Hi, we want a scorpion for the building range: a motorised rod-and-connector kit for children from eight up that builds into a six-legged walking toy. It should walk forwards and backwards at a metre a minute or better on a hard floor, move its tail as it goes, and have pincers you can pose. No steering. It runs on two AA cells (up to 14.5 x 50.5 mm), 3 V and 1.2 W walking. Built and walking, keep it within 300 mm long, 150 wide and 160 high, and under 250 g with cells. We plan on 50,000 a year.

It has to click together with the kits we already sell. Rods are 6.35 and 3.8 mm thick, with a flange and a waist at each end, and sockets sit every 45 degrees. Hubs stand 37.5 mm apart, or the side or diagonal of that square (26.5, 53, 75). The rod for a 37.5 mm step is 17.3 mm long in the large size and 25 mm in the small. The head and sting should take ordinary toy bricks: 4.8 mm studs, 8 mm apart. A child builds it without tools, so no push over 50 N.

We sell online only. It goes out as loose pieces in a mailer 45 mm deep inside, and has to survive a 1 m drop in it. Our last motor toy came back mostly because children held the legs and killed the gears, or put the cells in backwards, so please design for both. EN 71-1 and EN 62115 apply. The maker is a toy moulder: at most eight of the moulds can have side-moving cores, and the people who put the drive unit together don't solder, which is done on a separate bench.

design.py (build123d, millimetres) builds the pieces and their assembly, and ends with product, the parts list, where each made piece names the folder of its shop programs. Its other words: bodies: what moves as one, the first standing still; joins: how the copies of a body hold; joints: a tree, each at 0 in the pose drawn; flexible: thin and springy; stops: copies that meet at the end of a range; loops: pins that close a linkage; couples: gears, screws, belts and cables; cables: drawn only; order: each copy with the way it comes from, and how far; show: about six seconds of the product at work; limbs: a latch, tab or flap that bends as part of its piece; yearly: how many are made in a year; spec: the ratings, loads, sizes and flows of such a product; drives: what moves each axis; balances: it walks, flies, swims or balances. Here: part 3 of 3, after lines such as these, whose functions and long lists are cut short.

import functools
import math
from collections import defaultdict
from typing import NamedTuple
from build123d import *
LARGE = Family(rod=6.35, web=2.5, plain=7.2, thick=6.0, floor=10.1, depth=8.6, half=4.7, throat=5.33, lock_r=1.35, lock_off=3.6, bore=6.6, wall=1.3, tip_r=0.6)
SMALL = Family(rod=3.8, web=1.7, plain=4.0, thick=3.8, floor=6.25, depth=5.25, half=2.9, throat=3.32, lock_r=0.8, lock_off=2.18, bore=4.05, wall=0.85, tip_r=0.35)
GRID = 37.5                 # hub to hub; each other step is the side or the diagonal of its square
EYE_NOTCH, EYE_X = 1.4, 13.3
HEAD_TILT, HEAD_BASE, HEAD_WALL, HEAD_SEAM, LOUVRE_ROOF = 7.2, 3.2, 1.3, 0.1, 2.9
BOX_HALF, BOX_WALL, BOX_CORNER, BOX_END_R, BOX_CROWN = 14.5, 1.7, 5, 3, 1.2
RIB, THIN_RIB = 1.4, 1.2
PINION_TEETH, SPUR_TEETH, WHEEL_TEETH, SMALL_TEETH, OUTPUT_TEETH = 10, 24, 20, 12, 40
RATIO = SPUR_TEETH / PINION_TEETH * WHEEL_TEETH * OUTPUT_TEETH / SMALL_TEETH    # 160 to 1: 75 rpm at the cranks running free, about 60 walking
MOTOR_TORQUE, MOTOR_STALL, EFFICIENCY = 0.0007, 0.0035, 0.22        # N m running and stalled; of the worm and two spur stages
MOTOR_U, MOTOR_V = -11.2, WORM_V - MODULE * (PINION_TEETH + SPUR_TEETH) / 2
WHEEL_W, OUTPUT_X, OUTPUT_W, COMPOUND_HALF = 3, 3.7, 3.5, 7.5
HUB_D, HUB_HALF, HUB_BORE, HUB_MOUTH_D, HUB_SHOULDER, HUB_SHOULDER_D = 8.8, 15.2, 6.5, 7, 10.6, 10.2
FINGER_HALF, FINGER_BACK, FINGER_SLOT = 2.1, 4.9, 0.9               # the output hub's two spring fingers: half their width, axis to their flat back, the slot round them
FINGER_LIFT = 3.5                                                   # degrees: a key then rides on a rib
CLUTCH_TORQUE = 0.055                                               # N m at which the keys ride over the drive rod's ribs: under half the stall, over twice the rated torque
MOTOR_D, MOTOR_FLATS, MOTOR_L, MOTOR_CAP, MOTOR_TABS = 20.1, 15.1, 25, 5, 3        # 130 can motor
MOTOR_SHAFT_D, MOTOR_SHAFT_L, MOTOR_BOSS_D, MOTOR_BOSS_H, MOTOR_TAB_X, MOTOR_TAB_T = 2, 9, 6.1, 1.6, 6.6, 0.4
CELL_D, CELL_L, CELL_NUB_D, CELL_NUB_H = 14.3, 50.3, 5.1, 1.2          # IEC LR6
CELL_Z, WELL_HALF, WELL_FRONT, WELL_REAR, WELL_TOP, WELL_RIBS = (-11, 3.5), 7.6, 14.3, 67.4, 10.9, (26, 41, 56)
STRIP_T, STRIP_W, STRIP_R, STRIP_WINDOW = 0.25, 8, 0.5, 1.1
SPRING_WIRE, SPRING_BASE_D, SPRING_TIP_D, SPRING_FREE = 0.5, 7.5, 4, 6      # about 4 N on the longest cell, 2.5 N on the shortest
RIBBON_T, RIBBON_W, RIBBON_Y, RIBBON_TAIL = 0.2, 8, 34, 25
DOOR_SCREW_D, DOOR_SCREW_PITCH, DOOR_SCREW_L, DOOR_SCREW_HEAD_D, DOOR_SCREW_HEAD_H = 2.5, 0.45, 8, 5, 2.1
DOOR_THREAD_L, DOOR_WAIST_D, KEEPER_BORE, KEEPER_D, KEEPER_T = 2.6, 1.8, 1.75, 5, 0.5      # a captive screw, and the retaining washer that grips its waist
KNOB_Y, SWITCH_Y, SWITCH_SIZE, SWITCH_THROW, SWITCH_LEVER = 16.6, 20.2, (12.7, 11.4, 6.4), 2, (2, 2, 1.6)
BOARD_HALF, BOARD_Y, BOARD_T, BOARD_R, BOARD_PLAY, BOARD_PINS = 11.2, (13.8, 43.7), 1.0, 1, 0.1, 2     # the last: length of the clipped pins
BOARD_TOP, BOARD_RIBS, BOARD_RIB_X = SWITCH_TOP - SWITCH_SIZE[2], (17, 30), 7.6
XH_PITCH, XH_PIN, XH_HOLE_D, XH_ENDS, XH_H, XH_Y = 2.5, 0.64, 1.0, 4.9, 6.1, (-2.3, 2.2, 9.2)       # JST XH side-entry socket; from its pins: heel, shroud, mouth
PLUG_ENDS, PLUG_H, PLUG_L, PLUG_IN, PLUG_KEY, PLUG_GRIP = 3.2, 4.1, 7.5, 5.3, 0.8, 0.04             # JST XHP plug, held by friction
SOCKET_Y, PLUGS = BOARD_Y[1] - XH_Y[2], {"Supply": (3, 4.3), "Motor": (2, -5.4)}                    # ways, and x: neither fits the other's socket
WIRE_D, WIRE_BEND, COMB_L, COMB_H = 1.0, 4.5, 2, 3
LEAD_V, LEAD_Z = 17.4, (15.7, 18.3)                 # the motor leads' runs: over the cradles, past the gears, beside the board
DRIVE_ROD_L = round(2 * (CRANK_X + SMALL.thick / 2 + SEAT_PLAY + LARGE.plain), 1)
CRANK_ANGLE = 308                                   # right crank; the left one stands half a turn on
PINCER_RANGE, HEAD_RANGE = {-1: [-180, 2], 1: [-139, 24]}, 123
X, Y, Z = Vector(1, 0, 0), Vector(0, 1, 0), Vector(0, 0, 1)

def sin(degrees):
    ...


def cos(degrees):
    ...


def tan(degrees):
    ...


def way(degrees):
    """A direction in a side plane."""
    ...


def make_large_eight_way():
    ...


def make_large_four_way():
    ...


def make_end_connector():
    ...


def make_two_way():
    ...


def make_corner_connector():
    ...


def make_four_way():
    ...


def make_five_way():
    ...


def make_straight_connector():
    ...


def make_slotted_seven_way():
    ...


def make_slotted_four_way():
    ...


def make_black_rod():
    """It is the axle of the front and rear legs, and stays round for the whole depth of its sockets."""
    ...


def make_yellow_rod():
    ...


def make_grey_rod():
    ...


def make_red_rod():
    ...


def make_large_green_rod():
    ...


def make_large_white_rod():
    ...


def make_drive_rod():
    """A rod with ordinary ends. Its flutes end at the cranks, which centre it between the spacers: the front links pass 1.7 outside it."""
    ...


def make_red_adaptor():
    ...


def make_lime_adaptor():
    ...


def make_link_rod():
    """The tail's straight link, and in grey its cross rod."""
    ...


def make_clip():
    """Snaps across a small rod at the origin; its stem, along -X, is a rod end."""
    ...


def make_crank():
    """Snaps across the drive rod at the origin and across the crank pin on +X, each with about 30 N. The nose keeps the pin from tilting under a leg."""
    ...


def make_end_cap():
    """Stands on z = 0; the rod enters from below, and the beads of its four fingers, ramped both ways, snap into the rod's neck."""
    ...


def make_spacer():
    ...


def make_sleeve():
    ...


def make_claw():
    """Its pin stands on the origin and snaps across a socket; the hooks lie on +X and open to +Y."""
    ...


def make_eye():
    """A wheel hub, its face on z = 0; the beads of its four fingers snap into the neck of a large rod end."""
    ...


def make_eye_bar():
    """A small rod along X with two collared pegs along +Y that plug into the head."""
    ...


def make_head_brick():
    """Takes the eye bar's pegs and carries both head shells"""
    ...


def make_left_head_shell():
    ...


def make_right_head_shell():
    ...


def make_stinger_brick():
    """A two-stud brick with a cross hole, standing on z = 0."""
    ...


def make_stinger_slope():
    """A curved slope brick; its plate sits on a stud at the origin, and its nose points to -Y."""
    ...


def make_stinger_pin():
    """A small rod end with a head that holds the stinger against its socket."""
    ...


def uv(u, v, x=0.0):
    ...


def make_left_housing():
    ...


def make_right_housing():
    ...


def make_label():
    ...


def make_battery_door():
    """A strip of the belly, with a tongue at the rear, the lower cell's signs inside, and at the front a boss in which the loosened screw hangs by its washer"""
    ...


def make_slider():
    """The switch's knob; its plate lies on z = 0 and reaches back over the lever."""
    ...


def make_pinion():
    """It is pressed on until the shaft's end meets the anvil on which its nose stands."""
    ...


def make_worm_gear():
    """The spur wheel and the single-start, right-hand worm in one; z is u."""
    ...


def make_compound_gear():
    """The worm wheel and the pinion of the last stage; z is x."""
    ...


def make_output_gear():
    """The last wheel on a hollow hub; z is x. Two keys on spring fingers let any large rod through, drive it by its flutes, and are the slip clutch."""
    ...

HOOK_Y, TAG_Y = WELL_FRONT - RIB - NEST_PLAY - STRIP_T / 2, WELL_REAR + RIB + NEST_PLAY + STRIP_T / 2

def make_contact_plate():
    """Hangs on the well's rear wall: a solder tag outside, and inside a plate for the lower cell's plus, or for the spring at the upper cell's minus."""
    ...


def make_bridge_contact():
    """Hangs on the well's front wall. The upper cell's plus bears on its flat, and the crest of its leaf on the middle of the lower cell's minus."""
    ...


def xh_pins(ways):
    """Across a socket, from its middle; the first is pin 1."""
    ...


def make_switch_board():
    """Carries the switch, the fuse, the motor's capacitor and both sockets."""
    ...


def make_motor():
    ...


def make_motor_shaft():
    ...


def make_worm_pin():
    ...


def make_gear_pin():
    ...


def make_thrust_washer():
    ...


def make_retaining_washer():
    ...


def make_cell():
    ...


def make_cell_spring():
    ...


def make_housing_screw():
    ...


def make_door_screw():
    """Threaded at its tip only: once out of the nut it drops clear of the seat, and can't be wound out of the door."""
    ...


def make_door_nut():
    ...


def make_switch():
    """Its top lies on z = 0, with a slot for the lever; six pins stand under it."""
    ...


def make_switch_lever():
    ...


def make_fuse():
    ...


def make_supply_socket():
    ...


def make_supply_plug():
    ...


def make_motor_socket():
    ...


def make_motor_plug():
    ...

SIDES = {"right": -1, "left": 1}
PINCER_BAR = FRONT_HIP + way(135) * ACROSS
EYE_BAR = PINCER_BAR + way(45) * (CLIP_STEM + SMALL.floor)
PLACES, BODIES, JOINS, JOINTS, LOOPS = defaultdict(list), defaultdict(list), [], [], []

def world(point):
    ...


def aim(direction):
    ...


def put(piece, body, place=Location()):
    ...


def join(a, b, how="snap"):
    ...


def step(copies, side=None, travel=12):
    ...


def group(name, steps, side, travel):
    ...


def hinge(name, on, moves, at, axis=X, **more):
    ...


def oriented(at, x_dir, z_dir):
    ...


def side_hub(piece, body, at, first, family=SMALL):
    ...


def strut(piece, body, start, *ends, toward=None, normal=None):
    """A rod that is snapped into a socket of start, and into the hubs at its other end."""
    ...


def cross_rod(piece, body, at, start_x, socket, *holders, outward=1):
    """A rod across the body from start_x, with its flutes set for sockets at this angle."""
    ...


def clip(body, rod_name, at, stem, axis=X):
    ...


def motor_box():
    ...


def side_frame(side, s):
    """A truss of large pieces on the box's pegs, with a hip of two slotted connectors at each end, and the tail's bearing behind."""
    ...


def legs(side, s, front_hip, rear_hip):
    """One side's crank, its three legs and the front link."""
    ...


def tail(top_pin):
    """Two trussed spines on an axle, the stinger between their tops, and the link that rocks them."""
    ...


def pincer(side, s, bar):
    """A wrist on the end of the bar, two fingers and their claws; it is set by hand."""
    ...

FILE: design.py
def head(bar):
    """The eyes are clipped to the pincers' bar; the head turns with the eye bar and lies on the motor box by its weight."""
    seat = oriented(EYE_BAR, X, way(90 + HEAD_TILT))
    eye_bar, brick = put("Eye bar", "head", seat), put("Head brick", "head", seat)
    shells = [put(f"{side.capitalize()} head shell", "head", seat) for side in SIDES]
    for other in (eye_bar, *shells):
        join(other, brick, "press")
    hinge("head", "frame", "head", EYE_BAR, range=[0, HEAD_RANGE], holds_by="hand")
    steps = [step(brick), step(eye_bar, -way(HEAD_TILT)), *[step(shell, way(90 + HEAD_TILT)) for shell in shells]]
    for s in (-1, 1):
        socket = side_hub("Two-way", "frame", EYE_BAR + X * s * EYE_X, 180)
        stalk = put("Red adaptor", "frame", oriented(socket.at - Y * (GRID - LARGE.floor), Y, Z))
        eye = put("Eye", "frame", oriented(socket.at - Y * (GRID - LARGE.floor), X, -Y) * Rot(0, 0, 5 if s < 0 else 45))
        foot = clip("frame", bar, PINCER_BAR + X * s * EYE_X, way(45))
        for a, b in ((stalk, socket), (eye, stalk), (foot, socket)):
            join(a, b)
        steps += [step(socket, X * s), step([stalk, foot], X * s, 15), step(eye, -Y)]
    return group("head", steps, way(45), 70)


def build():
    order, hips = motor_box(), {}
    for side, s in SIDES.items():
        steps, *hips[s] = side_frame(side, s)
        order += steps
    fronts, flats = [hips[s][0] for s in (-1, 1)], [hips[s][1] for s in (-1, 1)]
    order.append(step(strut("Yellow rod", "frame", *flats), -Z, 20))
    drive_rod = put("Drive rod", "crank", oriented(X * -DRIVE_ROD_L / 2, X, way(CRANK_ANGLE + 135)))
    order.append(step(drive_rod, -X, 75))
    for side, s in SIDES.items():
        steps, top_pin = legs(side, s, hips[s][1], hips[s][2])
        order += steps
    order += tail(top_pin)
    bar = cross_rod("Red rod", "frame", PINCER_BAR, SMALL.floor - GRID, 135, *fronts)
    order.append(step(bar, way(135), 20))
    for side, s in SIDES.items():
        order += pincer(side, s, bar)
    return order + head(bar)


ORDER = build()

if __name__ == "__main__":
    copies = lambda name, piece: [place * piece for place in PLACES[name]]
    assembly = Compound(children=[
        *copies("Left housing", make_left_housing()),  # Left housing
        *copies("Right housing", make_right_housing()),  # Right housing
        *copies("Battery door", make_battery_door()),  # Battery door
        *copies("Slider", make_slider()),  # Slider
        *copies("Label", make_label()),  # Label
        *copies("Pinion", make_pinion()),  # Pinion
        *copies("Worm gear", make_worm_gear()),  # Worm gear
        *copies("Compound gear", make_compound_gear()),  # Compound gear
        *copies("Output gear", make_output_gear()),  # Output gear
        *copies("Contact plate", make_contact_plate()),  # Contact plate
        *copies("Cell spring", make_cell_spring()),  # Cell spring
        *copies("Bridge contact", make_bridge_contact()),  # Bridge contact
        *copies("Motor", make_motor()),  # Motor
        *copies("Motor shaft", make_motor_shaft()),  # Motor shaft
        *copies("Worm pin", make_worm_pin()),  # Worm pin
        *copies("Gear pin", make_gear_pin()),  # Gear pin
        *copies("Cell", make_cell()),  # Cell
        *copies("Switch", make_switch()),  # Switch
        *copies("Switch lever", make_switch_lever()),  # Switch lever
        *copies("Fuse", make_fuse()),  # Fuse
        *copies("Switch board", make_switch_board()),  # Switch board
        *copies("Supply socket", make_supply_socket()),  # Supply socket
        *copies("Supply plug", make_supply_plug()),  # Supply plug
        *copies("Motor socket", make_motor_socket()),  # Motor socket
        *copies("Motor plug", make_motor_plug()),  # Motor plug
        *copies("Thrust washer", make_thrust_washer()),  # Thrust washer
        *copies("Retaining washer", make_retaining_washer()),  # Retaining washer
        *copies("Housing screw", make_housing_screw()),  # Housing screw
        *copies("Door screw", make_door_screw()),  # Door screw
        *copies("Door nut", make_door_nut()),  # Door nut
        *copies("Large eight-way", make_large_eight_way()),  # Large eight-way
        *copies("Large four-way", make_large_four_way()),  # Large four-way
        *copies("Large white rod", make_large_white_rod()),  # Large white rod
        *copies("Large green rod", make_large_green_rod()),  # Large green rod
        *copies("Drive rod", make_drive_rod()),  # Drive rod
        *copies("Red adaptor", make_red_adaptor()),  # Red adaptor
        *copies("Lime adaptor", make_lime_adaptor()),  # Lime adaptor
        *copies("Spacer", make_spacer()),  # Spacer
        *copies("Crank", make_crank()),  # Crank
        *copies("Sleeve", make_sleeve()),  # Sleeve
        *copies("Blue seven-way", make_slotted_seven_way()),  # Blue seven-way
        *copies("Grey seven-way", make_slotted_seven_way()),  # Grey seven-way
        *copies("Blue four-way", make_slotted_four_way()),  # Blue four-way
        *copies("Five-way", make_five_way()),  # Five-way
        *copies("Four-way", make_four_way()),  # Four-way
        *copies("Corner connector", make_corner_connector()),  # Corner connector
        *copies("Two-way", make_two_way()),  # Two-way
        *copies("Straight connector", make_straight_connector()),  # Straight connector
        *copies("End connector", make_end_connector()),  # End connector
        *copies("Black rod", make_black_rod()),  # Black rod
        *copies("Yellow rod", make_yellow_rod()),  # Yellow rod
        *copies("Grey rod", make_grey_rod()),  # Grey rod
        *copies("Red rod", make_red_rod()),  # Red rod
        *copies("Link rod", make_link_rod()),  # Link rod
        *copies("Lever rod", make_link_rod()),  # Lever rod
        *copies("Clip", make_clip()),  # Clip
        *copies("End cap", make_end_cap()),  # End cap
        *copies("Claw", make_claw()),  # Claw
        *copies("Eye", make_eye()),  # Eye
        *copies("Eye bar", make_eye_bar()),  # Eye bar

        *copies("Head brick", make_head_brick()),  # Head brick
        *copies("Left head shell", make_left_head_shell()),  # Left head shell
        *copies("Right head shell", make_right_head_shell()),  # Right head shell
        *copies("Stinger brick", make_stinger_brick()),  # Stinger brick
        *copies("Stinger slope", make_stinger_slope()),  # Stinger slope
        *copies("Stinger pin", make_stinger_pin()),  # Stinger pin
    ])


def moulded(folder, finish, material="acetal (POM)"):
    return {"folder": folder, "material": material, "finish": finish}


GREEN, GREY, YELLOW, RED, LIME = "#0f8a2e plastic", "#b9b6a8 plastic", "#ecc008 plastic", "#c4161c plastic", "#86c81e plastic"
BLACK, WHITE, BLUE, ORANGE, TAN = "#141414 plastic", "#e8e5d8 plastic", "#0f4fb0 plastic", "#ec6410 plastic", "#c89a6c plastic"
STEEL_GREY = "#94969e plastic"
MOTOR = "small brushed DC motor 130, 3 V, 12000 rpm"
SWITCH = "slide switch DPDT on-off-on with detents, 12.7 x 11.4, 3 A at 28 V DC, short lever, board pins"


def xh(name, grams):
    return {"bought": f"JST {name}, 3 A", "material": "PA6", "finish": WHITE, "grams": grams}


def cable(finish, d, through):
    return {"d": d, "finish": finish, "through": [["frame", world(p), aim(ahead)] for p, ahead in through]}


def wire(colour, *corners):
    """Straight runs, rounded at each corner."""
    points = [Vector(p) for p in corners]
    runs = [(b - a).normalized() for a, b in zip(points, points[1:])]
    bends = [(p + run * s * WIRE_BEND * tan(before.get_angle(after) / 2), run) for p, before, after in zip(points[1:], runs, runs[1:]) for s, run in ((-1, before), (1, after))]
    return cable(f"{colour} plastic", WIRE_D, [(points[0], runs[0]), *bends, (points[-1], runs[-1])])


def plug_back(name, pin_number):
    ways, x = PLUGS[name]
    return Vector(x + xh_pins(ways)[pin_number - 1], BOARD_Y[1] - PLUG_IN + PLUG_L, BOARD_TOP + XH_H / 2)


def motor_lead(colour, s):
    """From a tab along the left wall through the four combs, and in a slack loop over the well to the plug. The one from the left tab lies outside."""
    x, end = BOX_HALF - BOX_WALL - WIRE_D * (0.6 if s > 0 else 1.6), plug_back("Motor", 2 if s > 0 else 1)
    tab, turn = uv(MOTOR_U - MOTOR_L - MOTOR_TABS / 2, MOTOR_V + 1, s * MOTOR_TAB_X), end.Y + x
    start = [uv(-37.9, 12.5, 8.4), uv(-32, LEAD_V, x)] if s > 0 else [uv(-37.4, 15.6, -6.4), uv(-33.5, 15.8, 7), uv(-30.5, LEAD_V, x)]
    return wire(colour, tab, *start, uv(-16.5, LEAD_V, x), (x, -15.5, LEAD_Z[0]), (x, 8, LEAD_Z[0]), (x, 17, LEAD_Z[1]), (x, turn, LEAD_Z[1]), (end.X, turn, end.Z), end)


def supply_lead(colour, z, pin_number):
    """From a contact's tag up behind the well and over its roof."""
    end, roof = plug_back("Supply", pin_number), WELL_TOP + RIB + 2 * WIRE_D
    return wire(colour, (STRIP_W / 4, TAG_Y + (STRIP_T + WIRE_D) / 2, z + 1), (end.X, TAG_Y + 2.5 * WIRE_D, roof), (end.X, end.Y + 11, roof), end + Y * 4, end)


def pull_ribbon():
    """Glued to the left wall, it lies over the upper cell and pulls both out by a loose tail that lies in the door; it is drawn by its thickness"""
    round_cell = lambda z, *angles, y=RIBBON_Y: [Vector((CELL_D / 2 + RIBBON_T) * cos(a), y, z + (CELL_D / 2 + RIBBON_T) * sin(a)) for a in angles]
    tail = [point for part in (0.1, 0.4, 1) for point in round_cell(CELL_Z[0], 240, y=RIBBON_Y + part * RIBBON_TAIL)]
    points = [Vector(BOX_HALF - BOX_WALL - RIBBON_T / 2, RIBBON_Y, CELL_Z[1]), *round_cell(CELL_Z[1], 55, 90, 120, 150, 180), *round_cell(CELL_Z[0], 180, 205, 228), *tail]
    return cable("red fabric", RIBBON_T, [(p, after - before) for before, p, after in zip([points[0], *points], points, [*points[1:], points[-1]])])


def clutch_finger(name, s):
    root, out = OUTPUT_X - FINGER_SLOT / 2, way(CRANK_ANGLE) * s
    (inner, outer), half = sorted((s * FINGER_HALF, s * HUB_SHOULDER_D / 2)), FINGER_HALF + FINGER_SLOT / 2
    return {"name": f"{name} clutch finger", "of": "Output gear-1", "box": [[inner, -half, FINGER_SLOT / 2 - HUB_SHOULDER], [outer, half, root]],
            "at": world(X * root + out * (HUB_BORE / 2 + FINGER_BACK) / 2), "axis": aim(out.cross(X)), "range": [0, FINGER_LIFT]}


product = {
    "name": "Motorised scorpion building kit, a six-legged walking toy robot",
    "yearly": 50000,
    "pieces": {
        "Left housing": moulded("left_housing", GREEN, "ABS"),
        "Right housing": moulded("right_housing", GREEN, "ABS"),
        "Battery door": moulded("battery_door", GREEN, "ABS"),
        "Slider": moulded("slider", GREEN, "ABS"),
        "Label": {"folder": "label", "material": "PET", "finish": "#3c3c3e plastic"},
        "Pinion": moulded("pinion", WHITE),
        "Worm gear": moulded("worm_gear", WHITE, "PA6"),
        "Compound gear": moulded("compound_gear", WHITE),
        "Output gear": moulded("output_gear", WHITE),
        "Contact plate": {"folder": "contact_plate", "material": "phosphor bronze", "finish": "nickel"},
        "Cell spring": {"bought": f"conical battery spring for AA, wire {SPRING_WIRE}, {SPRING_BASE_D} across, free length {SPRING_FREE}", "material": "spring steel", "finish": "nickel", "grams": 0.12, "flexible": True},
        "Bridge contact": {"folder": "bridge_contact", "material": "phosphor bronze", "finish": "nickel", "flexible": True},
        "Motor": {"bought": MOTOR, "material": "steel", "finish": "zinc steel", "grams": 16.6},
        "Motor shaft": {"bought": MOTOR, "material": "steel", "finish": "steel", "grams": 0.27},
        "Worm pin": {"bought": "ISO2338 2x28"},
        "Thrust washer": {"bought": "ISO7089 M2"},
        "Gear pin": {"bought": "ISO2338 2x22"},
        "Cell": {"bought": "CELL AA", "grams": 23},
        "Switch": {"bought": SWITCH, "material": "steel", "finish": "zinc steel", "grams": 2.4},
        "Switch lever": {"bought": SWITCH, "material": "PA6", "finish": BLACK, "grams": 0.1},
        "Fuse": {"bought": "resettable PTC fuse 0.5 A hold, 1.0 A trip, 6 V, 1812", "material": "epoxy", "finish": "#d8b030 plastic", "grams": 0.05},
        "Switch board": {"folder": "switch_board", "material": "FR4", "finish": "green plastic"},
        "Supply socket": xh("S3B-XH-A side-entry socket, 3-way", 0.4),
        "Supply plug": xh("XHP-3 keyed plug with crimp contacts", 0.25),
        "Motor socket": xh("S2B-XH-A side-entry socket, 2-way", 0.3),
        "Motor plug": xh("XHP-2 keyed plug with crimp contacts", 0.2),
        "Housing screw": {"bought": "TAPPING 2.2x9.5"},
        "Door screw": {"bought": "captive pan head screw M2.5 x 8 with reduced shank, cross recess", "material": "steel", "finish": "zinc steel", "grams": 0.45,
                       "threads": [{"male": True, "d": DOOR_SCREW_D, "pitch": DOOR_SCREW_PITCH, "from": [0, 0, DOOR_THREAD_L - DOOR_SCREW_L], "to": [0, 0, -DOOR_SCREW_L]}]},
        "Retaining washer": {"bought": "nylon retaining washer for captive screw M2.5", "material": "PA6", "finish": WHITE, "grams": 0.01, "flexible": True},
        "Door nut": {"bought": "ISO4032 M2.5"},
        "Large eight-way": moulded("large_eight_way", WHITE),
        "Large four-way": moulded("large_four_way", GREEN),
        "Large white rod": moulded("large_white_rod", "#f4f2f0 plastic"),
        "Large green rod": moulded("large_green_rod", GREEN),
        "Drive rod": moulded("drive_rod", YELLOW),
        "Red adaptor": moulded("red_adaptor", RED),
        "Lime adaptor": moulded("lime_adaptor", LIME),
        "Spacer": moulded("spacer", "#0a6ab0 plastic"),
        "Crank": moulded("crank", "#c0dc14 plastic"),
        "Sleeve": moulded("sleeve", WHITE),
        "Blue seven-way": moulded("slotted_seven_way", BLUE),
        "Grey seven-way": moulded("slotted_seven_way", GREY),
        "Blue four-way": moulded("slotted_four_way", BLUE),
        "Five-way": moulded("five_way", RED),
        "Four-way": moulded("four_way", GREY),
        "Corner connector": moulded("corner_connector", YELLOW),
        "Two-way": moulded("two_way", ORANGE),
        "Straight connector": moulded("straight_connector", "#43188a plastic"),
        "End connector": moulded("end_connector", GREEN),
        "Black rod": moulded("black_rod", BLACK),
        "Yellow rod": moulded("yellow_rod", YELLOW),
        "Grey rod": moulded("grey_rod", STEEL_GREY),
        "Red rod": moulded("red_rod", RED),
        "Link rod": moulded("link_rod", RED),
        "Lever rod": moulded("link_rod", STEEL_GREY),
        "Clip": moulded("clip", TAN),
        "End cap": moulded("end_cap", BLACK),
        "Claw": moulded("claw", BLACK),
        "Eye": moulded("eye", "#74d216 plastic"),
        "Eye bar": moulded("eye_bar", ORANGE),
        "Head brick": moulded("head_brick", GREEN, "ABS"),
        "Left head shell": moulded("left_head_shell", GREEN, "ABS"),
        "Right head shell": moulded("right_head_shell", GREEN, "ABS"),
        "Stinger brick": moulded("stinger_brick", GREEN, "ABS"),
        "Stinger slope": moulded("stinger_slope", GREEN, "ABS"),
        "Stinger pin": moulded("stinger_pin", TAN),
    },
    "bodies": {"frame": BODIES["frame"], **BODIES},
    "joins": JOINS,
    "joints": JOINTS,
    "loops": LOOPS,
    "limbs": [clutch_finger("first", 1), clutch_finger("second", -1)],
    "stops": [{"joint": "head", "at": 0, "between": ["Left head shell-1", "Left housing-1"]}],
    "couples": [
        {"follows": "compound gear", "drive": "crank", "ratio": -OUTPUT_TEETH / SMALL_TEETH, "between": ["Compound gear-1", "Output gear-1"]},
        {"follows": "worm gear", "drive": "compound gear", "ratio": WHEEL_TEETH, "between": ["Worm gear-1", "Compound gear-1"]},
        {"follows": "rotor", "drive": "worm gear", "ratio": -SPUR_TEETH / PINION_TEETH, "between": ["Pinion-1", "Worm gear-1"]}],
    "drives": [{"joint": "crank", "by": ["Motor-1", "Motor shaft-1"], "speed": 360,
                "rated": round(MOTOR_TORQUE * RATIO * EFFICIENCY, 3), "peak": min(round(MOTOR_STALL * RATIO * EFFICIENCY, 3), CLUTCH_TORQUE)}],
    "balances": True,
    # One rail: 3 V from two AA cells in series, through the supply plug and the resettable fuse to the switch's middle pins. The board crosses its outer pins,
    # which feed the motor plug forward or in reverse; the middle position is the stop. 100 nF on the board lies across the motor.
    # The motor draws 0.4 A walking and 0.7 A when the clutch slips. With 1.43 ohm in it and 0.8 in cells, fuse and contacts, it starts or stalls at 1.35 A
    # (1.1 A on cells worn to 2.5 V, which still trips the fuse) and reverses at 2.4 A; switch, plugs and tracks bear 3 A.
    # There is no brake, encoder or sensor. The wires are 26 AWG, and the last entry is the cells' pull ribbon
    "cables": [supply_lead("red", CELL_Z[0], 1), supply_lead("black", CELL_Z[1], 3), motor_lead("red", 1), motor_lead("black", -1), pull_ribbon()],
    "order": ORDER,
    "show": [{"move": {"switch": SWITCH_THROW, "left pincer": -25, "right pincer": -25}, "seconds": 0.8}, {"move": {"crank": 1080}, "seconds": 3, "steady": True},
             {"move": {"switch": -SWITCH_THROW}, "seconds": 0.4}, {"move": {"crank": 720}, "seconds": 1, "steady": True},
             {"move": {"switch": 0, "left pincer": 0, "right pincer": 0}, "seconds": 0.8}],
    "spec": {"grams": 200, "volts": 3, "watts": 1.2, "use": "toy"},
}
